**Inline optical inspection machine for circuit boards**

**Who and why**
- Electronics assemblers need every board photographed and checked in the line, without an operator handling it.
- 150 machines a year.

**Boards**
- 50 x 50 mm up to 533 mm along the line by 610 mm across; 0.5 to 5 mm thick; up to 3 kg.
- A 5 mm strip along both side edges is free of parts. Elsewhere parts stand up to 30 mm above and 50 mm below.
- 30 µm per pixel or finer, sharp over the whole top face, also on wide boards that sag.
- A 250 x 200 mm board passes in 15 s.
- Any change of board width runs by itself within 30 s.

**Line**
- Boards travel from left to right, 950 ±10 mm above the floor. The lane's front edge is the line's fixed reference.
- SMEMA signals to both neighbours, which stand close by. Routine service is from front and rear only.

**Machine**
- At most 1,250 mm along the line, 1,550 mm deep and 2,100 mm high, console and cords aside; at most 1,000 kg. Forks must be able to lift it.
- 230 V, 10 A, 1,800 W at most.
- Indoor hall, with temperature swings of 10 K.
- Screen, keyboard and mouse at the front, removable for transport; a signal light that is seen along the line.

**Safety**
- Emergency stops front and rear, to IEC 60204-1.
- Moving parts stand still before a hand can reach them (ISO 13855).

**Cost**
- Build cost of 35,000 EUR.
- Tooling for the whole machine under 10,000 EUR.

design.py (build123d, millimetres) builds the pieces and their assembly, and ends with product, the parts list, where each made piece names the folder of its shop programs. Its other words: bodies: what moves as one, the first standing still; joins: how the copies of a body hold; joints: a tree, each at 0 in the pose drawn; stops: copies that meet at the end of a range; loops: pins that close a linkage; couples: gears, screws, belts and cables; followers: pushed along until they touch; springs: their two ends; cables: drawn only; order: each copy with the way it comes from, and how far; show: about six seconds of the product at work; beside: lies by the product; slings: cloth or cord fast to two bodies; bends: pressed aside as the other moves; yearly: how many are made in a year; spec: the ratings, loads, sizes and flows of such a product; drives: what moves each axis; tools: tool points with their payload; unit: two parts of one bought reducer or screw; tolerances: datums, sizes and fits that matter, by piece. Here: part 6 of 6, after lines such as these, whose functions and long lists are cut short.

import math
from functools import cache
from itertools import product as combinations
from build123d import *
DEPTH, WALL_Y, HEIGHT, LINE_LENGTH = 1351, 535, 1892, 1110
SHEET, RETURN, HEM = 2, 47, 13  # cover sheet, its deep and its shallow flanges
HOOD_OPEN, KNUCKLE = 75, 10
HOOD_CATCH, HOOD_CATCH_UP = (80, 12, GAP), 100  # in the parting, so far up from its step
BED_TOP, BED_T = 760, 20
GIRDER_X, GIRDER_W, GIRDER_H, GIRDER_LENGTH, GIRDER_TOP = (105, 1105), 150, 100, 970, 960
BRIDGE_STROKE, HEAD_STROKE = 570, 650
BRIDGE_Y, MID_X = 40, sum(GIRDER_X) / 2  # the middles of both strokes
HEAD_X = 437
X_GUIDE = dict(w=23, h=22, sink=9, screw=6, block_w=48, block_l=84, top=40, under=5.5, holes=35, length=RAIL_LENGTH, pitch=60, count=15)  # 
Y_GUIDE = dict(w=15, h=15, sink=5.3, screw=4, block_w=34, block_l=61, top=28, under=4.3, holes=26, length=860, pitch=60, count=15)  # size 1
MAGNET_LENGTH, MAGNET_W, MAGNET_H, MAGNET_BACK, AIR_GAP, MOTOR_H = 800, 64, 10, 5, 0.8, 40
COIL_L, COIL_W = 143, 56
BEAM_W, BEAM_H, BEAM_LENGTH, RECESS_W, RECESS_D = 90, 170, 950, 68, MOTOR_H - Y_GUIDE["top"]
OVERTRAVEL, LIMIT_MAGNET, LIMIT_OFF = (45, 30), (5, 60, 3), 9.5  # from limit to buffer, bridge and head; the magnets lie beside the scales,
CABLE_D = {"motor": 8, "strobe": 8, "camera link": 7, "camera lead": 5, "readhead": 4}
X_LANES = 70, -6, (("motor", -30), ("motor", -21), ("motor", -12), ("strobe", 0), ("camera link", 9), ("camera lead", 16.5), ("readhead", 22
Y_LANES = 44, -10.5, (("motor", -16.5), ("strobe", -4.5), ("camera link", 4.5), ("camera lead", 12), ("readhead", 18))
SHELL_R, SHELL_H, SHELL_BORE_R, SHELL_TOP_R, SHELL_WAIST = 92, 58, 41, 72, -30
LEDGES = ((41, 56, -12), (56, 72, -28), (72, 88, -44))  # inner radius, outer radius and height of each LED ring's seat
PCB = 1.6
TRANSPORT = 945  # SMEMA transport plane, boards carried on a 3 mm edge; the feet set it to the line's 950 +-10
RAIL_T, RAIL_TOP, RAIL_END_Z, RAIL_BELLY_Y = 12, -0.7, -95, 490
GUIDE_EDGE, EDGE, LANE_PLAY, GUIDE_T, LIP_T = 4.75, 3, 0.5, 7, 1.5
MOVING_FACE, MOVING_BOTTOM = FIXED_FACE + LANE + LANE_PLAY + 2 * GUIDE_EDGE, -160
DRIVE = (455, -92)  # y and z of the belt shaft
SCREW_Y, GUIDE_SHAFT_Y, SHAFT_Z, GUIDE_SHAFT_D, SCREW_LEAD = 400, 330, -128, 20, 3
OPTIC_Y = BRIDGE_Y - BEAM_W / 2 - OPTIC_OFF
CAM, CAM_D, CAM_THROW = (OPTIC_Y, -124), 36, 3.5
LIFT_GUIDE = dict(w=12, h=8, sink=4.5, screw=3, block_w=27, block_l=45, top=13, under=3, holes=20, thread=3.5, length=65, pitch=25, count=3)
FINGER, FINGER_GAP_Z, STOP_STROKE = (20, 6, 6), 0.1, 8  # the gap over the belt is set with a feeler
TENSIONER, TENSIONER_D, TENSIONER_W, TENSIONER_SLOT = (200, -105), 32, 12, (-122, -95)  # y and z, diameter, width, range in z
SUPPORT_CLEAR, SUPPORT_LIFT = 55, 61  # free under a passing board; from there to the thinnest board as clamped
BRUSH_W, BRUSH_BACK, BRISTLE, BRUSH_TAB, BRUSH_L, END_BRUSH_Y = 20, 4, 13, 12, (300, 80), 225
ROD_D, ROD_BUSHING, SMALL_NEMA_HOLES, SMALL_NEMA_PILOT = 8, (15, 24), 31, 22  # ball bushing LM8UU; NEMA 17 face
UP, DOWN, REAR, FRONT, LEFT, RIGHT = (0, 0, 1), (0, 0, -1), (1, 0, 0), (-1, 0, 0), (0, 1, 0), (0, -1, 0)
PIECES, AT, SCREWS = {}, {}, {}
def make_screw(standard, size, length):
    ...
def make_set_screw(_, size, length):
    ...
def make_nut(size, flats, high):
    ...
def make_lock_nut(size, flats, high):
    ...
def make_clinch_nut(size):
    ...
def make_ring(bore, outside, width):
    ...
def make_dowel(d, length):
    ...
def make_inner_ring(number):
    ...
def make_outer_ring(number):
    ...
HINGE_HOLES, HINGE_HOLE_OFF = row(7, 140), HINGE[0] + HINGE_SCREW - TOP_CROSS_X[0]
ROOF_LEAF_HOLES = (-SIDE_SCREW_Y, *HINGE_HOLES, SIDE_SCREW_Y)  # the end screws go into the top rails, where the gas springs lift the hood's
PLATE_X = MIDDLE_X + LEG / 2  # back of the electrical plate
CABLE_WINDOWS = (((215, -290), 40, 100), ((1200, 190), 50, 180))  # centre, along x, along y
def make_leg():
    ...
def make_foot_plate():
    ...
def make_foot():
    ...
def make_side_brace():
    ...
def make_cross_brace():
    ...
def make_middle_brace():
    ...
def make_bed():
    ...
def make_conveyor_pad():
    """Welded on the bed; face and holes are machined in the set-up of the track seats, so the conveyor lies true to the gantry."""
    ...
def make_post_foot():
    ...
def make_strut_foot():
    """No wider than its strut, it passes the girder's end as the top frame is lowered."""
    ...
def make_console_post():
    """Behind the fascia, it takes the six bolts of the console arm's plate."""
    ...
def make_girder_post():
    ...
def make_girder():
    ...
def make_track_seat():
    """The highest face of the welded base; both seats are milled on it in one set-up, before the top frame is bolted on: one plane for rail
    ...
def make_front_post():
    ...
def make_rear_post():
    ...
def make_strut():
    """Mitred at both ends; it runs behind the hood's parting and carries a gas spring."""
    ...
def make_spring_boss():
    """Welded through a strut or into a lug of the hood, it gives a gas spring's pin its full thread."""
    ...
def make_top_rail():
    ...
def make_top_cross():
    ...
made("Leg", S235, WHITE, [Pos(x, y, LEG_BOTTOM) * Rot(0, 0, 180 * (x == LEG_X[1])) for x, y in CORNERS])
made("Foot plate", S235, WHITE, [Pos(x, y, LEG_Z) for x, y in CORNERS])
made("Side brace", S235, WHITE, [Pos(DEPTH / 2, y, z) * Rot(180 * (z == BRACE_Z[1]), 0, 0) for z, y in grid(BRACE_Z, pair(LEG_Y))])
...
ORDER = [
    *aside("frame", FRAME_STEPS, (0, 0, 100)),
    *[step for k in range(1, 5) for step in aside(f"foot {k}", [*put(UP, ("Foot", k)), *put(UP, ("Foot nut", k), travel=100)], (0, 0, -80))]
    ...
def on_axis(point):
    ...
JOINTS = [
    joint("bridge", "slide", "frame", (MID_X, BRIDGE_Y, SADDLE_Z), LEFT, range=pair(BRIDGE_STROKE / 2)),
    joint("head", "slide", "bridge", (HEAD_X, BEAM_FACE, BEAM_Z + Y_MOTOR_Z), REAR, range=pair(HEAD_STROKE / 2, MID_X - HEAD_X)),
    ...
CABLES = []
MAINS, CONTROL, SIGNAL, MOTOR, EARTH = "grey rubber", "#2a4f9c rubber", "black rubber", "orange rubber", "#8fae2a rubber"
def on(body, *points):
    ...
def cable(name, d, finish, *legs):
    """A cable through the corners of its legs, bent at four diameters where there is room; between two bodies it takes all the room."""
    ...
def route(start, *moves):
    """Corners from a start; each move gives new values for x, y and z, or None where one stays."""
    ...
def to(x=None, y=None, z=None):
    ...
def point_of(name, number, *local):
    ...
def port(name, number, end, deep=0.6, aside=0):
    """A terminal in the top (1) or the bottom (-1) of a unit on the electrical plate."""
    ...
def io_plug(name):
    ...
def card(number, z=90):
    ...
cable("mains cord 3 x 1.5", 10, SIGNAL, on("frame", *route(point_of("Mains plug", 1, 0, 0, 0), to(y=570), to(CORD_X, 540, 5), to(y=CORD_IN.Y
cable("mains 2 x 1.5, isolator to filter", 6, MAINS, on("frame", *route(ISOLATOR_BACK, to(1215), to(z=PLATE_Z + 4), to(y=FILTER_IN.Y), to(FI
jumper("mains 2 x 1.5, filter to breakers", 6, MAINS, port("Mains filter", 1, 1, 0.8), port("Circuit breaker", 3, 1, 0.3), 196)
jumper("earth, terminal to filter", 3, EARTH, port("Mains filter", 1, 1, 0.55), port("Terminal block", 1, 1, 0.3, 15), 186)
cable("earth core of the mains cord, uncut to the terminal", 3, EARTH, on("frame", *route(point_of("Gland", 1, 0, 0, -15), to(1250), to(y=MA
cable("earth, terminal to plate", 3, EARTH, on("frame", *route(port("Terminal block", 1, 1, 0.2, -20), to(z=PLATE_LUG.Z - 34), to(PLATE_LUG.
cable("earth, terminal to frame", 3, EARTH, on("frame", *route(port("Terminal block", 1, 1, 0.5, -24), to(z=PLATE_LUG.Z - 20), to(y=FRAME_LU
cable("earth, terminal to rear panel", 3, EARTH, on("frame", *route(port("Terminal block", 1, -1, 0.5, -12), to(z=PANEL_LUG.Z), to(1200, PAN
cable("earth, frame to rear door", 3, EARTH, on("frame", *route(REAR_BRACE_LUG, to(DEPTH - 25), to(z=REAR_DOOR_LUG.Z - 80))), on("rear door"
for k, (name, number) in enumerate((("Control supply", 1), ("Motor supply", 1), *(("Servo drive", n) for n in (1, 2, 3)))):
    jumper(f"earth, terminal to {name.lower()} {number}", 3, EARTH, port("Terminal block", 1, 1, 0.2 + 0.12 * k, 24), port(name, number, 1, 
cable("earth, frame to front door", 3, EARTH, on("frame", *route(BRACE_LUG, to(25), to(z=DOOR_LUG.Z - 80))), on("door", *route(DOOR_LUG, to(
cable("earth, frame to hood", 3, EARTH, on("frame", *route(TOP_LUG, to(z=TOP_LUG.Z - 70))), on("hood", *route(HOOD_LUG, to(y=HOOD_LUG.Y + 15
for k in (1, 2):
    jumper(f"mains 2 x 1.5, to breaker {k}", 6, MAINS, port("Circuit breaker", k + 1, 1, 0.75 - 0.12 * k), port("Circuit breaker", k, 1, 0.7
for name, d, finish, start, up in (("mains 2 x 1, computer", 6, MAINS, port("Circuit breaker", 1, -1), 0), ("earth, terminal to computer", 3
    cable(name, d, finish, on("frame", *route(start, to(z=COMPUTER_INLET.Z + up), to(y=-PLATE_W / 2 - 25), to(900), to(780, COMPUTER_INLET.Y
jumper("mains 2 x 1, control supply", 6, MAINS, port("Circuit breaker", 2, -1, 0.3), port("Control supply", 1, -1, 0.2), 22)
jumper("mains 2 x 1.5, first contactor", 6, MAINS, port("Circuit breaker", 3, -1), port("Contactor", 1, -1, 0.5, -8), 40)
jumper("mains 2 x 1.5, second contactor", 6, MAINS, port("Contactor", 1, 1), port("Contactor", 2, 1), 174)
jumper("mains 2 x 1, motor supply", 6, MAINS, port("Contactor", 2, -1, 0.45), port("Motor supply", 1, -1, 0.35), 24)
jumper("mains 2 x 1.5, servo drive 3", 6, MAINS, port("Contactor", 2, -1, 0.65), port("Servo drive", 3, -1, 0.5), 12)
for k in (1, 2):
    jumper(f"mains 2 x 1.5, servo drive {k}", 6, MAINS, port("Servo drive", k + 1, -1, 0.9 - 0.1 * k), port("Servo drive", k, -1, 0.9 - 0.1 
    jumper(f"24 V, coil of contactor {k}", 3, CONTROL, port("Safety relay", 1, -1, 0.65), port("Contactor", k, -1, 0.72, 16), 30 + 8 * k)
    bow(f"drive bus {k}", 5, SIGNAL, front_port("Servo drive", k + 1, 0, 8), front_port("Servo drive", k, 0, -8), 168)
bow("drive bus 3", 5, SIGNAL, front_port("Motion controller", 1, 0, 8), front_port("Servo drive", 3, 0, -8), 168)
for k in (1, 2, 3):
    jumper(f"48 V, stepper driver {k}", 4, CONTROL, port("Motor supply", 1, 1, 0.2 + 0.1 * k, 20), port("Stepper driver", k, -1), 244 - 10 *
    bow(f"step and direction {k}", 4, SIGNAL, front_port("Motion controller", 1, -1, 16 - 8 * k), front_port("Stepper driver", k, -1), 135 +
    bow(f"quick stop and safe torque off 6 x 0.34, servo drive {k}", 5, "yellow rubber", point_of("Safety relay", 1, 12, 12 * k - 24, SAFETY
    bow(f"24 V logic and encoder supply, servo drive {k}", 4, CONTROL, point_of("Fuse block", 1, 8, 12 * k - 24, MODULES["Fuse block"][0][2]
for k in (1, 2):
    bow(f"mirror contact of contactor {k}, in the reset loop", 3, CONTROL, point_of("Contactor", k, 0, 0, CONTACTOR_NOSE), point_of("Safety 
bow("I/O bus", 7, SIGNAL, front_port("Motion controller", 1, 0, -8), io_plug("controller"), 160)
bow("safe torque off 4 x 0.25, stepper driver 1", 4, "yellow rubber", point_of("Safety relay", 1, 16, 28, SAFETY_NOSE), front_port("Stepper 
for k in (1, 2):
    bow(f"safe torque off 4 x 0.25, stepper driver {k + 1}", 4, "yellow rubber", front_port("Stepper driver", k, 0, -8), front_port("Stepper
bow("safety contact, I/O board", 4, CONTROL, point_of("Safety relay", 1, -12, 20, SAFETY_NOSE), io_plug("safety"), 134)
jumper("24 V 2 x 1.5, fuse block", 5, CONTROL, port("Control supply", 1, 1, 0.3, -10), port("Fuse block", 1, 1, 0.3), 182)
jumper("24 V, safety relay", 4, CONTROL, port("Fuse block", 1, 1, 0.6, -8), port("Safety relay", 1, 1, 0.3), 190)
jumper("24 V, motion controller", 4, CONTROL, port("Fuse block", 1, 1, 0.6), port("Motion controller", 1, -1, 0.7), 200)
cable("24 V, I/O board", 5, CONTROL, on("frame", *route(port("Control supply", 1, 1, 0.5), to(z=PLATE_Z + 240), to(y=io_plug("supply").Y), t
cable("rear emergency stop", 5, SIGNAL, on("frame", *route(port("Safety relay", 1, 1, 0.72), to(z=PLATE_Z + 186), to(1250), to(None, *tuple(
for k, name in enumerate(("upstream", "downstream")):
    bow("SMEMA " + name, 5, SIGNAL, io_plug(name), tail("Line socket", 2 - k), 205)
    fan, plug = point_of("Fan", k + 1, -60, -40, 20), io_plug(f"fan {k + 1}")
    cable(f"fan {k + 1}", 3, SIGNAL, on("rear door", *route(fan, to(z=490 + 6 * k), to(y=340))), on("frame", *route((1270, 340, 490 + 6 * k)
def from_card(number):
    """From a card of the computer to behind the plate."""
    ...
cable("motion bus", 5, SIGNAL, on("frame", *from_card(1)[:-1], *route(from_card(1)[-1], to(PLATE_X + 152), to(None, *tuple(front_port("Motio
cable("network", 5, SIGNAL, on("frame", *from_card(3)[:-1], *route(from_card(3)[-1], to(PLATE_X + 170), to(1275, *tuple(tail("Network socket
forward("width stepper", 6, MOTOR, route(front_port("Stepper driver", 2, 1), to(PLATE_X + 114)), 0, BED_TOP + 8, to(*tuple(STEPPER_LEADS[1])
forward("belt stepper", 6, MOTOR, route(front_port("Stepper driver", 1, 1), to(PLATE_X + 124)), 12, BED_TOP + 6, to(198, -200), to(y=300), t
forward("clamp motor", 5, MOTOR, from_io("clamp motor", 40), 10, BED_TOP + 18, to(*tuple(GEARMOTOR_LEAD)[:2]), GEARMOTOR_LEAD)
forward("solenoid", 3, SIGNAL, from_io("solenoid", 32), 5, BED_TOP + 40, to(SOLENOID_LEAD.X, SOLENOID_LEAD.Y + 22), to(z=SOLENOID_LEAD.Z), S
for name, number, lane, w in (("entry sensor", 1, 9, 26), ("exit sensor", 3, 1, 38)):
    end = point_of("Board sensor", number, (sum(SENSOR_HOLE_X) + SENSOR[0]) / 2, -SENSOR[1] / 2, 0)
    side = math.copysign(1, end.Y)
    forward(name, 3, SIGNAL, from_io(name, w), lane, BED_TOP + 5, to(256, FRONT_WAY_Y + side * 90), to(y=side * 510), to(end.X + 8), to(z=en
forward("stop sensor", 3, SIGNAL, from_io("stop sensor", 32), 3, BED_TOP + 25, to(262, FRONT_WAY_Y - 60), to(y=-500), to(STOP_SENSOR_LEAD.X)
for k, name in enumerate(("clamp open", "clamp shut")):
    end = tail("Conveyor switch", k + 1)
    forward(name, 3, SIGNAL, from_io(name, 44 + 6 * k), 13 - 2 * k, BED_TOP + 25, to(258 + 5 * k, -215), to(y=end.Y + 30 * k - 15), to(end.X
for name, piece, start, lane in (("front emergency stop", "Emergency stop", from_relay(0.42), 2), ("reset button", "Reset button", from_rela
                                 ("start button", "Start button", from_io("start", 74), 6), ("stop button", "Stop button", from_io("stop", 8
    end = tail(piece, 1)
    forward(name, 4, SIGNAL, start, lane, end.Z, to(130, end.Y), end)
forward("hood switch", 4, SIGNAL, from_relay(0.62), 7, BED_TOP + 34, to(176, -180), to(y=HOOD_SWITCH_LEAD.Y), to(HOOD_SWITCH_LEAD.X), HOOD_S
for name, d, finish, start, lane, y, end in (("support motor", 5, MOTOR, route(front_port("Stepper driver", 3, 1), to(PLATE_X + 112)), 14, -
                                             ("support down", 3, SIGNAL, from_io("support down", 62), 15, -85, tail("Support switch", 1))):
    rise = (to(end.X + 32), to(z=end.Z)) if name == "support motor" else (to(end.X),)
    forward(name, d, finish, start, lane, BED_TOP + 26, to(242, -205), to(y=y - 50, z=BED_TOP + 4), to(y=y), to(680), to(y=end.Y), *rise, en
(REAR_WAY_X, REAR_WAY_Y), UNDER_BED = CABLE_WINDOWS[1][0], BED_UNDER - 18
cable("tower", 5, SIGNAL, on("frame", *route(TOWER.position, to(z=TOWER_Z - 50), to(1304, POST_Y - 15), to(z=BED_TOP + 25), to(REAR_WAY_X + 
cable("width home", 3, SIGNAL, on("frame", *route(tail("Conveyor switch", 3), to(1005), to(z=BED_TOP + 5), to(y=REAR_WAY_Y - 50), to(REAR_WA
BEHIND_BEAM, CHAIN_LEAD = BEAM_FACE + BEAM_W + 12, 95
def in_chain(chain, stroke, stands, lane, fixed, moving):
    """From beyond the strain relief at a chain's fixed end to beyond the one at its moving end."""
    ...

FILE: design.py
def on_bridge(name, finish, start, number, level, *moves):
    """Corners from the start, through the X chain in the lane of that number, to the back of the beam at that level; with moves, the cable ends on the bridge."""
    kind, lane = X_LANES[2][number]
    chain = in_chain(X_CHAIN, BRIDGE_STROKE, 0, lane, "frame", "bridge")
    x, y, _ = chain[0][1]
    rise = route((REAR_WAY_X + lane / 3, y + 30 + 9 * number, UNDER_BED), to(z=BED_TOP + 30), to(x, y + 30, X_CHAIN_Z - 60), to(z=chain[0][1].Z))
    legs = on("frame", *start, *rise) + chain[1:] + on("bridge", *route(chain[-1][1], to(z=BEAM_Z + level), to(GIRDER_X[1] + 30), to(GIRDER_X[1] - 60, BEHIND_BEAM), *moves)[1:])
    if moves:
        cable(name, CABLE_D[kind], finish, legs)
    return legs


def to_head(name, finish, start, x_number, y_number, level, *moves):
    kind, lane = Y_LANES[2][y_number]
    legs, chain = on_bridge(name, finish, start, x_number, level), in_chain(Y_CHAIN, HEAD_STROKE, HEAD_X - MID_X, lane, "bridge", "head")
    x, y, z = chain[0][1]
    over = route(legs[-1][1], to(x + 80), to(x - 10 * y_number, BEHIND_BEAM + 20), to(z=z), to(y=y))[1:]
    cable(name, CABLE_D[kind], finish, legs, on("bridge", *over), chain[1:], on("head", *route(chain[-1][1], *moves)[1:]))


def from_top(name, number, deep):
    return route(port(name, number, 1, deep), to(z=UNDER_BED - 45))


def under_bed(name, w):
    return route(io_plug(name), to(PLATE_X + w), to(z=UNDER_BED - 35))


def over_saddle(end, y, x):
    """Down at x on to a saddle, along its top, down in its notch, and along y into the coil or readhead."""
    return to(x, y), to(z=BEAM_Z + 6), to(end.X), to(z=end.Z), end


FRONT_COIL, REAR_COIL, HEAD_COIL = (point_of("Motor coil", k, x, y, MOTOR_H - COIL_H / 2 + z) for k, x, y, z in ((1, -15, COIL_L / 2, 0), (2, -15, -COIL_L / 2, 0), (3, -COIL_W / 2, 0, 8.5)))
FRONT_READER, REAR_READER, HEAD_READER = (point_of("Readhead", k, GIRDER_W / 2 + READER_LEAD_X, side * READER[1] / 2, 8) for k, side in ((1, 1), (2, 1), (3, -1)))
CAMERA_SOCKETS, STROBE_SOCKET = [point_of("Camera", 1, 0, y, 58) for y in (13, -13)], point_of("Strobe driver", 1, *STROBE_INLET, PCB)
TIE_X, TIE_Z, CARRIAGE_BACK, OVER_BEAM = HEAD_X + HEAD_TIE[0], BEAM_Z + HEAD_TIE[1], BEAM_FACE - Y_GUIDE["top"], BEAM_Z + BEAM_H + 20
on_bridge("rear motor 4 x 0.75 + 2 x 0.14", MOTOR, from_top("Servo drive", 2, 0.85), 0, 96, to(1000), *over_saddle(REAR_COIL, BRIDGE_Y + LEAD_Y, 950))
on_bridge("front motor 4 x 0.75 + 2 x 0.14", MOTOR, from_top("Servo drive", 1, 0.85), 1, 105, to(230), *over_saddle(FRONT_COIL, BRIDGE_Y + LEAD_Y, 170))
on_bridge("front readhead", SIGNAL, from_top("Servo drive", 1, 0.55), 7, 148, to(220), *over_saddle(FRONT_READER, BRIDGE_Y + LEAD_Y + 7, 160))
on_bridge("rear readhead", SIGNAL, from_top("Servo drive", 2, 0.55), 8, 153, to(1015), to(z=OVER_BEAM), to(1090, BRIDGE_Y), to(REAR_READER.X, BRIDGE_Y - LEAD_Y), to(z=REAR_READER.Z), REAR_READER)
to_head("head motor 4 x 0.75 + 2 x 0.14", MOTOR, from_top("Servo drive", 3, 0.85), 2, 0, 114,
        to(y=CARRIAGE_BACK + 14, z=TIE_Z + 60), to(TIE_X, z=TIE_Z + 20), to(z=OVER_BEAM + 20), to(HEAD_COIL.X, HEAD_COIL.Y, OVER_BEAM - 20), HEAD_COIL)
to_head("strobe 14 x 0.25", SIGNAL, under_bed("strobe", 140), 3, 1, 123,
        to(y=CARRIAGE_BACK - 12), to(TIE_X, z=TIE_Z + 20), to(z=TIE_Z - 60), to(TIE_X - 20, STROBE_SOCKET.Y, STROBE_SOCKET.Z + 60), to(z=STROBE_SOCKET.Z), STROBE_SOCKET)
for k, (name, start, level) in enumerate((("camera link", from_card(2)[:-1] + route(from_card(2)[-1], to(PLATE_X + 115), to(z=UNDER_BED - 25)), 131), ("camera supply and trigger 4 x 0.25", under_bed("camera", 128), 138))):
    end = CAMERA_SOCKETS[k]
    to_head(name, SIGNAL, start, 4 + k, 2 + k, level, to(y=OPTIC_Y + 5 - 10 * k), to(HEAD_X - 42, z=end.Z - 70), to(z=end.Z + 40), to(end.X, end.Y), end)
to_head("head readhead", SIGNAL, from_top("Servo drive", 3, 0.55), 6, 4, 143,
        to(y=CARRIAGE_BACK + 20), to(TIE_X + 8, z=TIE_Z + 20), to(z=OVER_BEAM), to(HEAD_READER.X - 45), to(HEAD_READER.X - 20, HEAD_READER.Y, HEAD_READER.Z), HEAD_READER)

# ---------------------------------------------------------------- the lamps' leads
for k, (name, ledge) in enumerate(zip(("Outer LED ring", "Middle LED ring", "Inner LED ring"), reversed(LEDGES))):
    start, end = point_of(name, 1, *ring_plug(*ledge), 0), point_of("Strobe driver", 1, *STROBE_OUTLETS[k], PCB)
    leaves = (to(z=BEAM_Z - 17 + 4 * k),) if k < 2 else (to(y=start.Y - 10, z=BEAM_Z - 9),)  # the inner ring's plug looks outward
    cable(name + " lead", 3, SIGNAL, on("head", *route(start, *leaves, to(y=OPTIC_Y - SHELL_R), to(HEAD_X - 40, OPTIC_Y - 82), to(end.X - 20 - 4 * k, OPTIC_Y - 40), to(y=end.Y, z=end.Z), end)))
LAMP_LEAD, LAMP_OUTLET = point_of("Axial lamp", 1, *LAMP_PLUG, 0), point_of("Strobe driver", 1, *STROBE_OUTLETS[3], PCB)
cable("axial lamp lead", 3, SIGNAL, on("head", *route(LAMP_LEAD, to(y=LAMP_LEAD.Y - 12), to(HEAD_X - 55), to(LAMP_OUTLET.X - 32, OPTIC_Y - 55), to(y=LAMP_OUTLET.Y, z=LAMP_OUTLET.Z), LAMP_OUTLET)))

# ---------------------------------------------------------------- down through the floor pan to the console
for k, (name, d, start, moves) in enumerate((
        ("keyboard", 4, card(4), (to(y=835), to(510), to(y=900, z=10), point_of("Keyboard", 1, 225, -60, 10))),
        ("mouse", 3, card(5), (to(y=860), to(560), point_of("Mouse", 1, 0, -56, 1.5))),
        ("monitor, video", 6, card(6), (to(y=1105), to(810), to(850, z=20), point_of("Monitor", 1, -170, -35, 20))),
        ("monitor, mains 3 x 0.75", 6, point_of("Computer", 1, COMPUTER[0] / 2, 150, 140), (to(y=1085), to(810), to(850, z=20), point_of("Monitor", 1, -170, -55, 20))))):
    inside = (to(PAN_GLAND[0]), to(y=PAN_GLAND[1])) if "mains" in name else (to(PAN_WINDOW[0][0] + 11 - 6 * k), to(z=PLATE_Z + 6 + d / 2), to(y=PAN_WINDOW[0][1] + 5))
    cable(name, d, SIGNAL, on("frame", *route(start, *inside, to(z=d / 2), to(690 + 8 * k, 540), *moves)))

if __name__ == "__main__":
    assembly = Compound(children=[
        *[at * make_leg() for at in AT["Leg"]],  # Leg
        *[at * make_foot_plate() for at in AT["Foot plate"]],  # Foot plate
        *[at * make_side_brace() for at in AT["Side brace"]],  # Side brace
        *[at * make_cross_brace() for at in AT["Cross brace"]],  # Cross brace
        AT["Middle brace"][0] * make_middle_brace(),  # Middle brace-1
        AT["Bed"][0] * make_bed(),  # Bed-1
        *[at * make_girder_post() for at in AT["Girder post"]],  # Girder post
        *[at * make_girder() for at in AT["Girder"]],  # Girder
        *[at * make_track_seat() for at in AT["Track seat"]],  # Track seat
        *[at * make_front_post() for at in AT["Front post"]],  # Front post
        AT["Console post"][0] * make_console_post(),  # Console post-1
        *[at * make_conveyor_pad() for at in AT["Conveyor pad"]],  # Conveyor pad
        *[at * make_post_foot() for at in AT["Post foot"]],  # Post foot
        *[at * make_strut_foot() for at in AT["Strut foot"]],  # Strut foot
        *[at * make_rear_post() for at in AT["Rear post"]],  # Rear post
        *[at * make_strut() for at in AT["Strut"]],  # Strut
        *[at * make_top_rail() for at in AT["Top rail"]],  # Top rail
        *[at * make_top_cross() for at in AT["Top cross"]],  # Top cross
        *[at * make_foot() for at in AT["Foot"]],  # Foot
        *[at * make_nut(20, 30, 18) for at in AT["Foot nut"]],  # Foot nut
        *[at * make_screw(*SCREWS["Post bolt"]) for at in AT["Post bolt"]],  # Post bolt
        AT["Right panel"][0] * make_right_panel(),  # Right panel-1
        AT["Left panel"][0] * make_left_panel(),  # Left panel-1
        *[at * make_lower_panel() for at in AT["Lower panel"]],  # Lower panel
        *[at * make_slot_filler() for at in AT["Slot filler"]],  # Slot filler
        *[at * make_filler_bracket() for at in AT["Filler bracket"]],  # Filler bracket
        AT["Roof"][0] * make_roof(),  # Roof-1
        AT["Fascia"][0] * make_fascia(),  # Fascia-1
        AT["Control pocket"][0] * make_control_pocket(),  # Control pocket-1
        AT["Socket pocket"][0] * make_socket_pocket(),  # Socket pocket-1
        AT["Front door"][0] * make_front_door(),  # Front door-1
        AT["Rear panel"][0] * make_rear_panel(),  # Rear panel-1
        AT["Rear lower door"][0] * make_rear_lower_door(),  # Rear lower door-1
        AT["Rear upper door"][0] * make_rear_upper_door(),  # Rear upper door-1
        AT["Hood skin"][0] * make_hood_skin(),  # Hood skin-1
        AT["Right cheek"][0] * make_right_cheek(),  # Right cheek-1
        AT["Left cheek"][0] * make_left_cheek(),  # Left cheek-1
        *[at * make_spring_lug() for at in AT["Spring lug"]],  # Spring lug
        *[at * make_spring_boss() for at in AT["Spring boss"]],  # Spring boss
        AT["Window"][0] * make_window(),  # Window-1
        *[at * make_window_strip() for at in AT["Window strip"]],  # Window strip
        AT["Tower bracket"][0] * make_tower_bracket(),  # Tower bracket-1
        *[at * make_tie_mount() for at in AT["Tie mount"]],  # Tie mount
        *[at * make_stud(4, 15) for at in AT["Window stud"]],  # Window stud
        *[at * make_lock_nut(4, 7, 5) for at in AT["Window nut"]],  # Window nut
        *[at * make_clinch_nut(5) for at in AT["Hinge nut"]],  # Hinge nut
        *[at * make_clinch_nut(4) for at in AT["Fascia nut"]],  # Fascia nut
        *[at * make_clinch_nut(4) for at in AT["Door nut"]],  # Door nut
        *[at * make_clinch_nut(4) for at in AT["Tower nut"]],  # Tower nut
        *[at * make_pad(*HOOD_CATCH) for at in AT["Hood catch"]],  # Hood catch
        *[at * make_ring(4.3, 8, INTERLOCK_SPACER) for at in AT["Interlock spacer"]],  # Interlock spacer
        AT["Hood pull"][0] * make_hood_pull(),  # Hood pull-1
        AT["Hood switch"][0] * make_interlock(),  # Hood switch-1
        AT["Hood magnet"][0] * make_interlock(),  # Hood magnet-1
        AT["Roof leaf"][0] * make_leaf(1, 1060, 21, ROOF_LEAF_HOLES, 6),  # Roof leaf-1
        AT["Hood leaf"][0] * make_leaf(-1, 1060, 21, HINGE_HOLES, 5),  # Hood leaf-1
        *[at * make_leaf(1, 54, 3, DOOR_HINGE_HOLES, 4, SHEET) for at in AT["Fascia leaf"]],  # Fascia leaf
        *[at * make_leaf(-1, 54, 3, DOOR_HINGE_HOLES, 4) for at in AT["Door leaf"]],  # Door leaf
        *[at * make_lock_body() for at in AT["Lock body"]],  # Lock body
        *[at * make_lock_cam() for at in AT["Lock cam"]],  # Lock cam
        *[at * make_gas_spring_rod() for at in AT["Gas spring rod"]],  # Gas spring rod
        *[at * make_gas_spring_tube() for at in AT["Gas spring tube"]],  # Gas spring tube
        *[at * make_spring_pin() for at in AT["Spring pin"]],  # Spring pin
        AT["Tower base"][0] * make_tower_base(),  # Tower base-1
        AT["Red lamp"][0] * make_tower_lamp(),  # Red lamp-1
        AT["Amber lamp"][0] * make_tower_lamp(),  # Amber lamp-1
        AT["Green lamp"][0] * make_tower_lamp(),  # Green lamp-1
        AT["Tower cap"][0] * make_tower_cap(),  # Tower cap-1
        *[at * make_screw(*SCREWS["Lower panel screw"]) for at in AT["Lower panel screw"]],  # Lower panel screw
        *[at * make_screw(*SCREWS["Upper panel screw"]) for at in AT["Upper panel screw"]],  # Upper panel screw
        *[at * make_screw(*SCREWS["Filler screw"]) for at in AT["Filler screw"]],  # Filler screw
        *[at * make_screw(*SCREWS["Roof screw"]) for at in AT["Roof screw"]],  # Roof screw

        *[at * make_screw(*SCREWS["Fascia screw"]) for at in AT["Fascia screw"]],  # Fascia screw
        *[at * make_screw(*SCREWS["Rear door screw"]) for at in AT["Rear door screw"]],  # Rear door screw
        *[at * make_screw(*SCREWS["Roof leaf screw"]) for at in AT["Roof leaf screw"]],  # Roof leaf screw
        *[at * make_screw(*SCREWS["Hood leaf screw"]) for at in AT["Hood leaf screw"]],  # Hood leaf screw
        *[at * make_screw(*SCREWS["Fascia leaf screw"]) for at in AT["Fascia leaf screw"]],  # Fascia leaf screw
        *[at * make_screw(*SCREWS["Door leaf screw"]) for at in AT["Door leaf screw"]],  # Door leaf screw
        *[at * make_screw(*SCREWS["Lock screw"]) for at in AT["Lock screw"]],  # Lock screw
        *[at * make_screw(*SCREWS["Hood pull screw"]) for at in AT["Hood pull screw"]],  # Hood pull screw
        *[at * make_screw(*SCREWS["Interlock screw"]) for at in AT["Interlock screw"]],  # Interlock screw
        *[at * make_screw(*SCREWS["Tower screw"]) for at in AT["Tower screw"]],  # Tower screw
        *[at * make_screw(*SCREWS["Tower bracket screw"]) for at in AT["Tower bracket screw"]],  # Tower bracket screw
        AT["Saddle"][0] * make_saddle(),  # Saddle-1
        AT["Rear saddle"][0] * make_rear_saddle(),  # Rear saddle-1
        AT["Beam"][0] * make_beam(),  # Beam-1
        AT["Carriage"][0] * make_carriage(),  # Carriage-1
        *[at * make_buffer_block() for at in AT["Buffer block"]],  # Buffer block
        AT["Axis cover"][0] * make_axis_cover(),  # Axis cover-1
        *[at * make_cover_post() for at in AT["Cover post"]],  # Cover post
        *[at * make_readhead_bracket() for at in AT["Readhead bracket"]],  # Readhead bracket
        AT["X tray"][0] * make_x_tray(),  # X tray-1
        AT["X chain bracket"][0] * make_x_chain_bracket(),  # X chain bracket-1
        AT["Y tray"][0] * make_y_tray(),  # Y tray-1
        AT["Y chain bracket"][0] * make_y_chain_bracket(),  # Y chain bracket-1
        *[at * make_rail(**X_GUIDE) for at in AT["X rail"]],  # X rail
        *[at * make_block(**X_GUIDE) for at in AT["X block"]],  # X block
        *[at * make_rail(**Y_GUIDE) for at in AT["Y rail"]],  # Y rail
        *[at * make_block(**Y_GUIDE) for at in AT["Y block"]],  # Y block
        *[at * make_magnet_track() for at in AT["Magnet track"]],  # Magnet track
        *[at * make_motor_coil() for at in AT["Motor coil"]],  # Motor coil
        *[at * make_scale() for at in AT["Scale"]],  # Scale
        *[at * make_readhead() for at in AT["Readhead"]],  # Readhead
        *[at * make_buffer() for at in AT["Buffer"]],  # Buffer
        *[at * make_nut(20, 30, 10) for at in AT["Buffer nut"]],  # Buffer nut
        *[at * make_pad(*LIMIT_MAGNET) for at in AT["Limit magnet"]],  # Limit magnet
        AT["X chain"][0] * make_chain(BRIDGE_STROKE, 0, X_LANES),  # X chain-1
        AT["Y chain"][0] * make_chain(HEAD_STROKE, HEAD_X - MID_X, Y_LANES),  # Y chain-1
        *[at * make_strain_relief(X_LANES, X_RELIEF_HOLES) for at in AT["X strain relief"]],  # X strain relief
        *[at * make_strain_relief(Y_LANES, Y_RELIEF_HOLES) for at in AT["Y strain relief"]],  # Y strain relief
        *[at * make_tie_mount() for at in AT["Beam tie mount"]],  # Beam tie mount
        *[at * make_screw(*SCREWS["X rail screw"]) for at in AT["X rail screw"]],  # X rail screw
        *[at * make_screw(*SCREWS["Y rail screw"]) for at in AT["Y rail screw"]],  # Y rail screw
        *[at * make_screw(*SCREWS["X magnet screw"]) for at in AT["X magnet screw"]],  # X magnet screw
        *[at * make_screw(*SCREWS["Y magnet screw"]) for at in AT["Y magnet screw"]],  # Y magnet screw
        *[at * make_screw(*SCREWS["X block screw"]) for at in AT["X block screw"]],  # X block screw
        *[at * make_screw(*SCREWS["X coil screw"]) for at in AT["X coil screw"]],  # X coil screw
        *[at * make_screw(*SCREWS["Y block screw"]) for at in AT["Y block screw"]],  # Y block screw
        *[at * make_screw(*SCREWS["Y coil screw"]) for at in AT["Y coil screw"]],  # Y coil screw
        *[at * make_screw(*SCREWS["Beam bolt"]) for at in AT["Beam bolt"]],  # Beam bolt
        *[at * make_dowel(6, 20) for at in AT["Beam dowel"]],  # Beam dowel
        *[at * make_screw(*SCREWS["Buffer screw"]) for at in AT["Buffer screw"]],  # Buffer screw
        *[at * make_screw(*SCREWS["Cover screw"]) for at in AT["Cover screw"]],  # Cover screw
        *[at * make_screw(*SCREWS["Readhead screw"]) for at in AT["Readhead screw"]],  # Readhead screw
        *[at * make_screw(*SCREWS["Readhead bracket screw"]) for at in AT["Readhead bracket screw"]],  # Readhead bracket screw
        *[at * make_screw(*SCREWS["X tray screw"]) for at in AT["X tray screw"]],  # X tray screw
        *[at * make_screw(*SCREWS["Y tray screw"]) for at in AT["Y tray screw"]],  # Y tray screw
        *[at * make_screw(*SCREWS["X bracket screw"]) for at in AT["X bracket screw"]],  # X bracket screw
        *[at * make_screw(*SCREWS["Y bracket screw"]) for at in AT["Y bracket screw"]],  # Y bracket screw
        *[at * make_screw(*SCREWS["X chain screw"]) for at in AT["X chain screw"]],  # X chain screw
        *[at * make_screw(*SCREWS["Y chain screw"]) for at in AT["Y chain screw"]],  # Y chain screw
        *[at * make_screw(*SCREWS["Head chain screw"]) for at in AT["Head chain screw"]],  # Head chain screw
        *[at * make_clinch_nut(4) for at in AT["Chain nut"]],  # Chain nut
        *[at * make_screw(*SCREWS["Relief screw"]) for at in AT["Relief screw"]],  # Relief screw
        *[at * make_clinch_nut(4) for at in AT["Relief nut"]],  # Relief nut
        AT["Head plate"][0] * make_head_plate(),  # Head plate-1
        AT["Lens clamp"][0] * make_lens_clamp(),  # Lens clamp-1
        AT["Front splitter cheek"][0] * make_front_splitter_cheek(),  # Front splitter cheek-1
        AT["Rear splitter cheek"][0] * make_rear_splitter_cheek(),  # Rear splitter cheek-1
        AT["Diffuser"][0] * make_diffuser(),  # Diffuser-1
        AT["Lamp plate"][0] * make_lamp_plate(),  # Lamp plate-1
        AT["Light shell"][0] * make_light_shell(),  # Light shell-1
        AT["Inner LED ring"][0] * make_inner_led_ring(),  # Inner LED ring-1
        AT["Middle LED ring"][0] * make_middle_led_ring(),  # Middle LED ring-1
        AT["Outer LED ring"][0] * make_outer_led_ring(),  # Outer LED ring-1
        AT["Axial lamp"][0] * make_axial_lamp(),  # Axial lamp-1
        AT["Strobe driver"][0] * make_strobe_driver(),  # Strobe driver-1
        AT["Splitter glass"][0] * make_splitter_glass(),  # Splitter glass-1
        AT["Lens"][0] * make_lens(),  # Lens-1
        AT["Camera"][0] * make_camera(),  # Camera-1
        *[at * make_board_spacer() for at in AT["Board spacer"]],  # Board spacer
        *[at * make_dowel(6, 20) for at in AT["Head dowel"]],  # Head dowel
        *[at * make_tie_mount() for at in AT["Head tie mount"]],  # Head tie mount
        *[at * make_screw(*SCREWS["Head bolt"]) for at in AT["Head bolt"]],  # Head bolt
        *[at * make_screw(*SCREWS["Cheek screw"]) for at in AT["Cheek screw"]],  # Cheek screw
        *[at * make_screw(*SCREWS["Clamp bolt"]) for at in AT["Clamp bolt"]],  # Clamp bolt
        AT["Pinch screw"][0] * make_screw(*SCREWS["Pinch screw"]),  # Pinch screw-1
        *[at * make_screw(*SCREWS["Shell screw"]) for at in AT["Shell screw"]],  # Shell screw
        *[at * make_screw(*SCREWS["Ring screw"]) for at in AT["Ring screw"]],  # Ring screw
        *[at * make_screw(*SCREWS["Lamp screw"]) for at in AT["Lamp screw"]],  # Lamp screw
        *[at * make_screw(*SCREWS["Lamp plate screw"]) for at in AT["Lamp plate screw"]],  # Lamp plate screw
        *[at * make_screw(*SCREWS["Strobe screw"]) for at in AT["Strobe screw"]],  # Strobe screw
        AT["Conveyor base"][0] * make_conveyor_base(),  # Conveyor base-1
        AT["Fixed rail"][0] * make_fixed_rail(),  # Fixed rail-1
        AT["Moving rail"][0] * make_moving_rail(),  # Moving rail-1
        AT["Rear wall"][0] * make_rear_wall(),  # Rear wall-1
        *[at * make_belt_bed() for at in AT["Belt bed"]],  # Belt bed
        *[at * make_short_belt_bed() for at in AT["Short belt bed"]],  # Short belt bed
        *[at * make_long_guide() for at in AT["Long guide"]],  # Long guide
        *[at * make_short_guide() for at in AT["Short guide"]],  # Short guide
        *[at * make_clamp_lip() for at in AT["Clamp lip"]],  # Clamp lip
        *[at * make_clamp_blade() for at in AT["Clamp blade"]],  # Clamp blade
        *[at * make_clamp_strip() for at in AT["Clamp strip"]],  # Clamp strip
        *[at * make_lift_bar() for at in AT["Lift bar"]],  # Lift bar
        *[at * make_pin_block() for at in AT["Pin block"]],  # Pin block
        *[at * make_clamp_spring() for at in AT["Clamp spring"]],  # Clamp spring
        *[at * make_drive_pulley() for at in AT["Drive pulley"]],  # Drive pulley
        *[at * make_eccentric() for at in AT["Eccentric"]],  # Eccentric
        *[at * make_idler() for at in AT["Idler"]],  # Idler
        *[at * make_square_shaft() for at in AT["Square shaft"]],  # Square shaft
        *[at * make_guide_shaft() for at in AT["Guide shaft"]],  # Guide shaft
        *[at * make_motor_mount() for at in AT["Motor mount"]],  # Motor mount
        *[at * make_sensor_bracket() for at in AT["Sensor bracket"]],  # Sensor bracket
        AT["Solenoid bracket"][0] * make_solenoid_bracket(),  # Solenoid bracket-1
        AT["Stop finger"][0] * make_stop_finger(),  # Stop finger-1
        *[at * make_inner_ring(624) for at in AT["Idler bearing inner ring"]],  # Idler bearing inner ring
        *[at * make_outer_ring(624) for at in AT["Idler bearing outer ring"]],  # Idler bearing outer ring
        *[at * make_inner_ring(6804) for at in AT["Hub bearing inner ring"]],  # Hub bearing inner ring
        *[at * make_outer_ring(6804) for at in AT["Hub bearing outer ring"]],  # Hub bearing outer ring
        *[at * make_inner_ring(608) for at in AT["Shaft bearing inner ring"]],  # Shaft bearing inner ring
        *[at * make_outer_ring(608) for at in AT["Shaft bearing outer ring"]],  # Shaft bearing outer ring
        *[at * make_circlip() for at in AT["Circlip"]],  # Circlip
        *[at * make_ring(4.3, 12, 1) for at in AT["Retaining washer"]],  # Retaining washer
        AT["Tension stud"][0] * make_tension_stud(),  # Tension stud-1
        AT["Tension roller"][0] * make_ring(10.06, TENSIONER_D, TENSIONER_W),  # Tension roller-1
        AT["Tension washer"][0] * make_ring(8.4, 16, 1.6),  # Tension washer-1
        AT["Tension nut"][0] * make_nut(8, 13, 6.8),  # Tension nut-1
        *[at * make_ring(4.05, 6.8, IDLER_SHIM) for at in AT["Idler shim"]],  # Idler shim
        *[at * make_idler_screw() for at in AT["Idler screw"]],  # Idler screw
        *[at * make_edge_belt() for at in AT["Edge belt"]],  # Edge belt
        AT["Width belt"][0] * make_width_belt(),  # Width belt-1
        *[at * make_width_pulley() for at in AT["Width pulley"]],  # Width pulley
        *[at * make_lead_screw() for at in AT["Lead screw"]],  # Lead screw
        *[at * make_lead_nut() for at in AT["Lead nut"]],  # Lead nut
        *[at * make_ball_bushing() for at in AT["Ball bushing"]],  # Ball bushing
        *[at * make_stop_collar() for at in AT["Stop collar"]],  # Stop collar
        *[at * make_stepper() for at in AT["Stepper"]],  # Stepper
        *[at * make_motor_shaft() for at in AT["Stepper shaft"]],  # Stepper shaft
        AT["Gearmotor"][0] * make_gearmotor(),  # Gearmotor-1
        AT["Gearmotor shaft"][0] * make_motor_shaft(),  # Gearmotor shaft-1
        *[at * make_coupling() for at in AT["Coupling"]],  # Coupling
        *[at * make_rail(**LIFT_GUIDE) for at in AT["Lift rail"]],  # Lift rail
        *[at * make_block(**LIFT_GUIDE) for at in AT["Lift block"]],  # Lift block
        *[at * make_ring(3.2, 8, BLADE_SPACER) for at in AT["Blade spacer"]],  # Blade spacer
        *[at * make_dowel(8, 90) for at in AT["Lift pin"]],  # Lift pin
        *[at * make_board_sensor() for at in AT["Board sensor"]],  # Board sensor
        *[at * make_proximity_switch() for at in AT["Conveyor switch"]],  # Conveyor switch
        *[at * make_nut(8, 13, 4) for at in AT["Conveyor switch nut"]],  # Conveyor switch nut
        AT["Solenoid"][0] * make_solenoid(),  # Solenoid-1
        AT["Plunger"][0] * make_plunger(),  # Plunger-1
        AT["Base dowel"][0] * make_dowel(6, 16),  # Base dowel-1
        AT["Relieved pin"][0] * make_relieved_pin(),  # Relieved pin-1
        *[at * make_set_screw(*SCREWS["Pulley set screw"]) for at in AT["Pulley set screw"]],  # Pulley set screw
        *[at * make_set_screw(*SCREWS["Coupling set screw"]) for at in AT["Coupling set screw"]],  # Coupling set screw
        AT["Flag screw"][0] * make_screw(*SCREWS["Flag screw"]),  # Flag screw-1
        *[at * make_screw(*SCREWS["Retaining screw"]) for at in AT["Retaining screw"]],  # Retaining screw
        *[at * make_set_screw(*SCREWS["Collar set screw"]) for at in AT["Collar set screw"]],  # Collar set screw
        *[at * make_screw(*SCREWS["Base bolt"]) for at in AT["Base bolt"]],  # Base bolt
        *[at * make_screw(*SCREWS["Foot screw"]) for at in AT["Foot screw"]],  # Foot screw
        *[at * make_screw(*SCREWS["Bed screw"]) for at in AT["Bed screw"]],  # Bed screw
        *[at * make_screw(*SCREWS["Guide screw"]) for at in AT["Guide screw"]],  # Guide screw
        *[at * make_screw(*SCREWS["Pin block screw"]) for at in AT["Pin block screw"]],  # Pin block screw
        *[at * make_screw(*SCREWS["Blade screw"]) for at in AT["Blade screw"]],  # Blade screw
        *[at * make_screw(*SCREWS["Strip screw"]) for at in AT["Strip screw"]],  # Strip screw
        *[at * make_screw(*SCREWS["Lift rail screw"]) for at in AT["Lift rail screw"]],  # Lift rail screw
        *[at * make_screw(*SCREWS["Lift block screw"]) for at in AT["Lift block screw"]],  # Lift block screw
        *[at * make_screw(*SCREWS["Bushing screw"]) for at in AT["Bushing screw"]],  # Bushing screw
        *[at * make_screw(*SCREWS["Nut screw"]) for at in AT["Nut screw"]],  # Nut screw
        *[at * make_screw(*SCREWS["Guide shaft screw"]) for at in AT["Guide shaft screw"]],  # Guide shaft screw
        *[at * make_screw(*SCREWS["Motor screw"]) for at in AT["Motor screw"]],  # Motor screw
        *[at * make_screw(*SCREWS["Sensor bracket screw"]) for at in AT["Sensor bracket screw"]],  # Sensor bracket screw
        *[at * make_screw(*SCREWS["Sensor screw"]) for at in AT["Sensor screw"]],  # Sensor screw
        *[at * make_screw(*SCREWS["Solenoid screw"]) for at in AT["Solenoid screw"]],  # Solenoid screw
        *[at * make_screw(*SCREWS["Solenoid bracket screw"]) for at in AT["Solenoid bracket screw"]],  # Solenoid bracket screw
        AT["Support bar"][0] * make_support_bar(),  # Support bar-1
        *[at * make_support_leg() for at in AT["Support leg"]],  # Support leg
        AT["Brush carrier"][0] * make_brush_carrier(),  # Brush carrier-1
        AT["Long brush"][0] * make_brush(BRUSH_L[0]),  # Long brush-1
        *[at * make_brush(BRUSH_L[1]) for at in AT["Short brush"]],  # Short brush
        *[at * make_support_rod() for at in AT["Support rod"]],  # Support rod
        *[at * make_ring(ROD_D + 0.04, ROD_BUSHING[0] - BOND_GAP, ROD_BUSHING[1]) for at in AT["Support bushing"]],  # Support bushing
        *[at * make_ring(4.3, 12, 1) for at in AT["Support washer"]],  # Support washer
        AT["Support motor"][0] * make_support_motor(),  # Support motor-1
        AT["Support screw"][0] * make_support_screw(),  # Support screw-1
        *[at * make_support_magnet() for at in AT["Support magnet"]],  # Support magnet
        AT["Support switch"][0] * make_proximity_switch(),  # Support switch-1
        AT["Support switch nut"][0] * make_nut(8, 13, 4),  # Support switch nut-1
        *[at * make_screw(*SCREWS["Support leg screw"]) for at in AT["Support leg screw"]],  # Support leg screw
        *[at * make_screw(*SCREWS["Support motor screw"]) for at in AT["Support motor screw"]],  # Support motor screw
        *[at * make_screw(*SCREWS["Carrier screw"]) for at in AT["Carrier screw"]],  # Carrier screw
        *[at * make_screw(*SCREWS["Rod screw"]) for at in AT["Rod screw"]],  # Rod screw
        *[at * make_screw(*SCREWS["Brush screw"]) for at in AT["Brush screw"]],  # Brush screw
        AT["Floor pan"][0] * make_floor_pan(),  # Floor pan-1
        AT["Electrical plate"][0] * make_electrical_plate(),  # Electrical plate-1
        AT["IO board"][0] * make_io_board(),  # IO board-1
        *[at * make_box_unit(*BOXES["Servo drive"][0]) for at in AT["Servo drive"]],  # Servo drive
        AT["Motion controller"][0] * make_box_unit(*BOXES["Motion controller"][0]),  # Motion controller-1
        *[at * make_box_unit(*BOXES["Stepper driver"][0]) for at in AT["Stepper driver"]],  # Stepper driver
        AT["Terminal block"][0] * make_module(*MODULES["Terminal block"][0]),  # Terminal block-1
        *[at * make_module(*MODULES["Circuit breaker"][0]) for at in AT["Circuit breaker"]],  # Circuit breaker
        *[at * make_module(*MODULES["Contactor"][0]) for at in AT["Contactor"]],  # Contactor
        AT["Safety relay"][0] * make_module(*MODULES["Safety relay"][0]),  # Safety relay-1
        AT["Control supply"][0] * make_module(*MODULES["Control supply"][0]),  # Control supply-1
        AT["Motor supply"][0] * make_module(*MODULES["Motor supply"][0]),  # Motor supply-1
        AT["Fuse block"][0] * make_module(*MODULES["Fuse block"][0]),  # Fuse block-1
        AT["Mains filter"][0] * make_box_unit(*FILTER),  # Mains filter-1
        AT["DIN rail"][0] * make_din_rail(),  # DIN rail-1
        AT["Plate grommet"][0] * make_grommet(*PLATE_WINDOW[1:], SHEET),  # Plate grommet-1
        AT["Pan grommet"][0] * make_grommet(*PAN_WINDOW[1:], FLOOR_T),  # Pan grommet-1
        *[at * make_ring(3, 4.2, 10) for at in AT["Board standoff"]],  # Board standoff
        AT["Front bed grommet"][0] * make_grommet(*CABLE_WINDOWS[0][1:], BED_T),  # Front bed grommet-1
        AT["Rear bed grommet"][0] * make_grommet(*CABLE_WINDOWS[1][1:], BED_T),  # Rear bed grommet-1
        *[at * make_clinch_nut(4) for at in AT["Plate nut"]],  # Plate nut
        *[at * make_clinch_nut(5) for at in AT["Pan nut"]],  # Pan nut
        *[at * make_earth_lug() for at in AT["Earth lug"]],  # Earth lug
        *[at * make_stud(5, 15) for at in AT["Earth stud"]],  # Earth stud
        *[at * make_nut(5, 8, 4.7) for at in AT["Earth nut"]],  # Earth nut
        AT["Computer"][0] * make_computer(),  # Computer-1
        *[at * make_fan() for at in AT["Fan"]],  # Fan
        *[at * make_button(True) for at in AT["Emergency stop"]],  # Emergency stop
        *[at * make_ring(31, 60, 1) for at in AT["Stop disc"]],  # Stop disc
        AT["Reset button"][0] * make_button(False),  # Reset button-1
        AT["Start button"][0] * make_button(False),  # Start button-1
        AT["Stop button"][0] * make_button(False),  # Stop button-1
        *[at * make_nut(22, 27, 5) for at in AT["Button nut"]],  # Button nut
        AT["Isolator"][0] * make_isolator(),  # Isolator-1
        AT["Gland"][0] * make_gland(),  # Gland-1
        AT["Gland nut"][0] * make_nut(20, 30, 10),  # Gland nut-1
        AT["Cord grip"][0] * make_tie_mount(),  # Cord grip-1
        AT["Pan gland"][0] * make_small_gland(),  # Pan gland-1
        AT["Pan gland nut"][0] * make_nut(12, 18, 6),  # Pan gland nut-1
        *[at * make_panel_socket(False) for at in AT["Line socket"]],  # Line socket
        AT["Network socket"][0] * make_panel_socket(True),  # Network socket-1
        *[at * make_clinch_nut(3) for at in AT["Socket nut"]],  # Socket nut
        *[at * make_screw(*SCREWS["Earth screw"]) for at in AT["Earth screw"]],  # Earth screw
        *[at * make_screw(*SCREWS["Floor screw"]) for at in AT["Floor screw"]],  # Floor screw
        *[at * make_screw(*SCREWS["Plate screw"]) for at in AT["Plate screw"]],  # Plate screw
        *[at * make_screw(*SCREWS["Unit screw"]) for at in AT["Unit screw"]],  # Unit screw
        *[at * make_screw(*SCREWS["DIN rail screw"]) for at in AT["DIN rail screw"]],  # DIN rail screw
        *[at * make_screw(*SCREWS["IO board screw"]) for at in AT["IO board screw"]],  # IO board screw
        *[at * make_screw(*SCREWS["Computer screw"]) for at in AT["Computer screw"]],  # Computer screw
        *[at * make_screw(*SCREWS["Fan screw"]) for at in AT["Fan screw"]],  # Fan screw
        *[at * make_screw(*SCREWS["Isolator screw"]) for at in AT["Isolator screw"]],  # Isolator screw
        *[at * make_screw(*SCREWS["Socket screw"]) for at in AT["Socket screw"]],  # Socket screw
        AT["Keyboard tray"][0] * make_keyboard_tray(),  # Keyboard tray-1
        AT["Tray handle"][0] * make_tray_handle(),  # Tray handle-1
        *[at * make_screw(*SCREWS["Handle screw"]) for at in AT["Handle screw"]],  # Handle screw
        AT["Tray bracket"][0] * make_tray_bracket(),  # Tray bracket-1
        *[at * make_screw(*SCREWS["Tray screw"]) for at in AT["Tray screw"]],  # Tray screw
        AT["Console arm"][0] * make_console_arm(),  # Console arm-1
        *[at * make_screw(*SCREWS["Console bolt"]) for at in AT["Console bolt"]],  # Console bolt
        AT["Monitor"][0] * make_monitor(),  # Monitor-1
        *[at * make_screw(*SCREWS["Monitor screw"]) for at in AT["Monitor screw"]],  # Monitor screw
        AT["Keyboard"][0] * make_keyboard(),  # Keyboard-1
        AT["Mouse"][0] * make_mouse(),  # Mouse-1
        AT["Mains plug"][0] * make_mains_plug(),  # Mains plug-1
    ])

product = {
    "name": "Inline optical inspection machine for circuit boards",
    "yearly": 150,
    "pieces": PIECES,
    "bodies": BODIES,
    "joins": JOINS,
    "joints": JOINTS,
    "loops": [
        {"between": ["rear pulley", "rear rail"], "at": [MOVING_FACE, *on_axis(DRIVE)[1:]], "axis": REAR},
        {"between": ["rear eccentric", "rear rail"], "at": [MOVING_FACE, *on_axis(CAM)[1:]], "axis": REAR},
        *[{"between": [f"spring tube {k}", "hood"], "at": at.position, "axis": LEFT} for k, at in enumerate(SPRING_ENDS[1], 1)],
    ],
    "couples": [
        {"follows": "width screw", "drive": "width", "ratio": -360 / SCREW_LEAD, "between": ["Lead screw-1", "Lead nut-1"], "unit": True},
        {"follows": "second screw", "drive": "width screw", "between": ["Width pulley-2", "Width pulley-1"], "belt": "Width belt-1"},
        {"follows": "tension roller", "drive": "width screw", "between": ["Tension roller-1", "Width pulley-1"], "belt": "Width belt-1", "crossed": True},
        *[{"follows": f"idler {k}", "drive": "belts", "between": [f"Idler-{k}", f"Drive pulley-{1 + (k > 5)}"], "belt": f"Edge belt-{1 + (k > 5)}", "crossed": k % 5 == 0} for k in range(1, 11)],
    ],
    "followers": [{"joint": name, "between": [f"Lift bar-{k}", f"Eccentric-{k}"], "toward": 1} for k, name in enumerate(("front blade", "rear blade"), 1)],
    "springs": [{"copy": f"Clamp spring-{k}", "from": [("frame", "rear rail")[k > 2], at.position], "to": [("front blade", "rear blade")[k > 2], at.position + (0, 0, CLAMP_SPRING["fitted_length"])]} for k, at in enumerate(AT["Clamp spring"], 1)],
    "bends": [[f"Edge belt-{k}", f"Clamp strip-{k}"] for k in (1, 2)],  # lifted 6.3, the elastic belt grows by 0.2
    "slings": [["X chain-1", "frame", "bridge"], ["Y chain-1", "bridge", "head"]],
    "stops": [
        {"joint": "bridge", "at": -BRIDGE_STROKE / 2, "between": ["Saddle-1", "Buffer-2"]}, {"joint": "bridge", "at": BRIDGE_STROKE / 2, "between": ["Saddle-1", "Buffer-1"]},
        {"joint": "head", "at": MID_X - HEAD_X - HEAD_STROKE / 2, "between": ["Carriage-1", "Buffer-6"]}, {"joint": "head", "at": MID_X - HEAD_X + HEAD_STROKE / 2, "between": ["Carriage-1", "Buffer-5"]},
        {"joint": "width", "at": WIDTH_TRAVEL[0], "between": ["Ball bushing-1", "Stop collar-1"]}, {"joint": "width", "at": WIDTH_TRAVEL[1], "between": ["Ball bushing-1", "Stop collar-3"]},
        {"joint": "stop", "at": 0, "between": ["Plunger-1", "Solenoid-1"]}, {"joint": "stop", "at": STOP_STROKE, "between": ["Plunger-1", "Solenoid-1"]},
        *[{"joint": name, "at": BLADE_LIFT, "between": [f"Clamp blade-{k}", f"Long guide-{k}"]} for k, name in enumerate(("front blade", "rear blade"), 1)],
        {"joint": "support", "at": 0, "between": ["Brush carrier-1", "Support bar-1"]}, {"joint": "support", "at": SUPPORT_LIFT, "between": ["Support washer-1", "Support bushing-1"]},
        {"joint": "door", "at": 0, "between": ["Front door-1", "Fascia-1"]}, {"joint": "rear door", "at": 0, "between": ["Rear lower door-1", "Rear panel-1"]}, {"joint": "hood", "at": 0, "between": ["Right cheek-1", "Hood catch-1"]},
    ],
    "drives": [
        {"joint": "bridge", "by": ["Magnet track-1", "Motor coil-1"], "rated": 240, "peak": 560, "speed": 1200},  # both X motors together
        {"joint": "head", "by": ["Magnet track-3", "Motor coil-3"], "rated": 120, "peak": 280, "speed": 1200},
        {"joint": "width", "by": ["Stepper-2", "Stepper shaft-2"], "rated": 400, "peak": 600, "speed": 30},  # 0.6 N m at 600 rpm through Tr12 x 3, 33% efficient
        {"joint": "belts", "by": ["Stepper-1", "Stepper shaft-1"], "rated": 0.6, "peak": 0.9, "speed": 1400},  # 400 mm/s
        {"joint": "clamp", "by": ["Gearmotor-1", "Gearmotor shaft-1"], "rated": 2, "peak": 4, "speed": 480},
        {"joint": "stop", "by": ["Solenoid-1", "Plunger-1"], "rated": 1, "peak": 2, "speed": 160},  # over its return spring
        {"joint": "support", "by": ["Support motor-1", "Support screw-1"], "rated": 40, "peak": 80, "speed": 100},
    ],
    "tools": [{"on": "Carriage-1", "at": [HEAD_X, OPTIC_Y, TRANSPORT + RAIL_TOP + GUIDE_T], "payload_kg": 0}],
    # Rails
    #   230 V 10 A: plug, isolator, filter, three C6 breakers. 1: computer and monitor, 1.7 A. 2: control supply, 0.8 A. 3: both contactors in series, then servo drives and motor supply, 5.5 A.
    #   48 V 5 A, motor supply: three stepper drivers, 2.8, 2.8 and 1.5 A a phase.
    #   24 V 10 A, control supply, which stays on through every stop: safety relay with contactor coils 0.5 A, motion controller 0.4 A, logic of three servo drives 1.5 A, I/O board 3.4 A with the camera's 0.25 A.
    #   The first three have a 2.5 A fuse each in the fuse block; the I/O board has its own of 4 A.
    #   5 V for each readhead comes from its drive's logic, so position and commutation outlast a stop.
    # Loads and inputs
    #   Three motor coils, 2.3 A and 5.4 A peak, and their readheads: a servo drive each, 9 A peak; "motor" and "readhead" cables through the X chain, those of the head also through the Y chain.
    #   A screened pair in each motor cable takes the coil's thermistor to its drive's temperature input.
    #   Belt, width and support stepper: a stepper driver each. The limit outputs of the front and the head readhead: their drives.
    #   Camera: its data go to the computer by Camera Link; 24 V and trigger from the I/O board by a lead of their own. One output bank of the motion controller triggers it and fires the lamps.
    #   I/O board: clamp motor (two relays), solenoid, tower, two fans, SMEMA sockets, start and stop button, three board sensors, three conveyor switches, support switch,
    #   and the strobe driver, which switches each colour of each of the four lamps by itself.
    #   Earth: the cord's core goes straight to the terminal block; from there to filter, plate, frame, rear panel, computer, both supplies and each servo drive, whose motor cable earths its coil;
    #   from the frame to both doors and the hood.
    # Stop circuit, category 1 to IEC 60204-1
    #   Both emergency stops and the hood switch open the safety relay. At once it calls the three drives' quick stop, switches off the three stepper drivers' torque, and cuts clamp motor and solenoid: at 560 N the bridge stands in 0.09 s and 52 mm.
    #   After 0.2 s it opens both channels of each drive's safe torque off, and drops both contactors, whose mirror contacts lie in the loop of the reset button.
    #   With 0.02 s to react, ISO 13855 asks for 176 mm; from the hood's sill over the axis cover to the beam it is 240.
    #   Without torque or power each drive shorts its coil, which brakes the axis; the shock absorbers bear the full speed even without that. The axes are level and need no holding brakes.
    "tolerances": {"together": [["Saddle", "Beam"], ["Rear saddle", "Beam"]]},  # with the saddles bolted on square, the dowels' holes are reamed through both
    "cables": CABLES,
    "order": ORDER,
    "beside": [copies("Keyboard tray", "Tray handle", "Handle screw", "Tray bracket", "Tray screw"), copies("Monitor", "Monitor screw"), *copies("Console arm", "Keyboard", "Mouse")],
    "show": [
        {"move": {"hood": HOOD_OPEN, "width": 200}, "seconds": 1.2},
        {"move": {"belts": 1080, "stop": STOP_STROKE}, "seconds": 0.8},
        {"move": {"stop": 0}, "seconds": 0.1},
        {"move": {"clamp": 180, "support": SUPPORT_LIFT - 1, "bridge": -235, "head": -100}, "seconds": 0.7},
        *[step for bridge, head, seconds in ((-175, -100, 0.2), (-115, -100, 0.2), (-115, -56, 0.2), (235, 110, 0.5), (175, 110, 0.2), (-115, 300, 0.5), (-175, 300, 0.2))
          for step in ({"move": {"bridge": bridge, "head": head}, "seconds": seconds}, {"light": True, "seconds": 0.1})],
        {"move": {"clamp": 0, "support": 0, "bridge": 0, "head": 0}, "seconds": 0.7},
        {"move": {"belts": 2160, "hood": 0}, "seconds": 0.9},
    ],
    "spec": {"size": [DEPTH, None, HEIGHT], "grams": 900_000, "volts": 230, "watts": 1800},
}
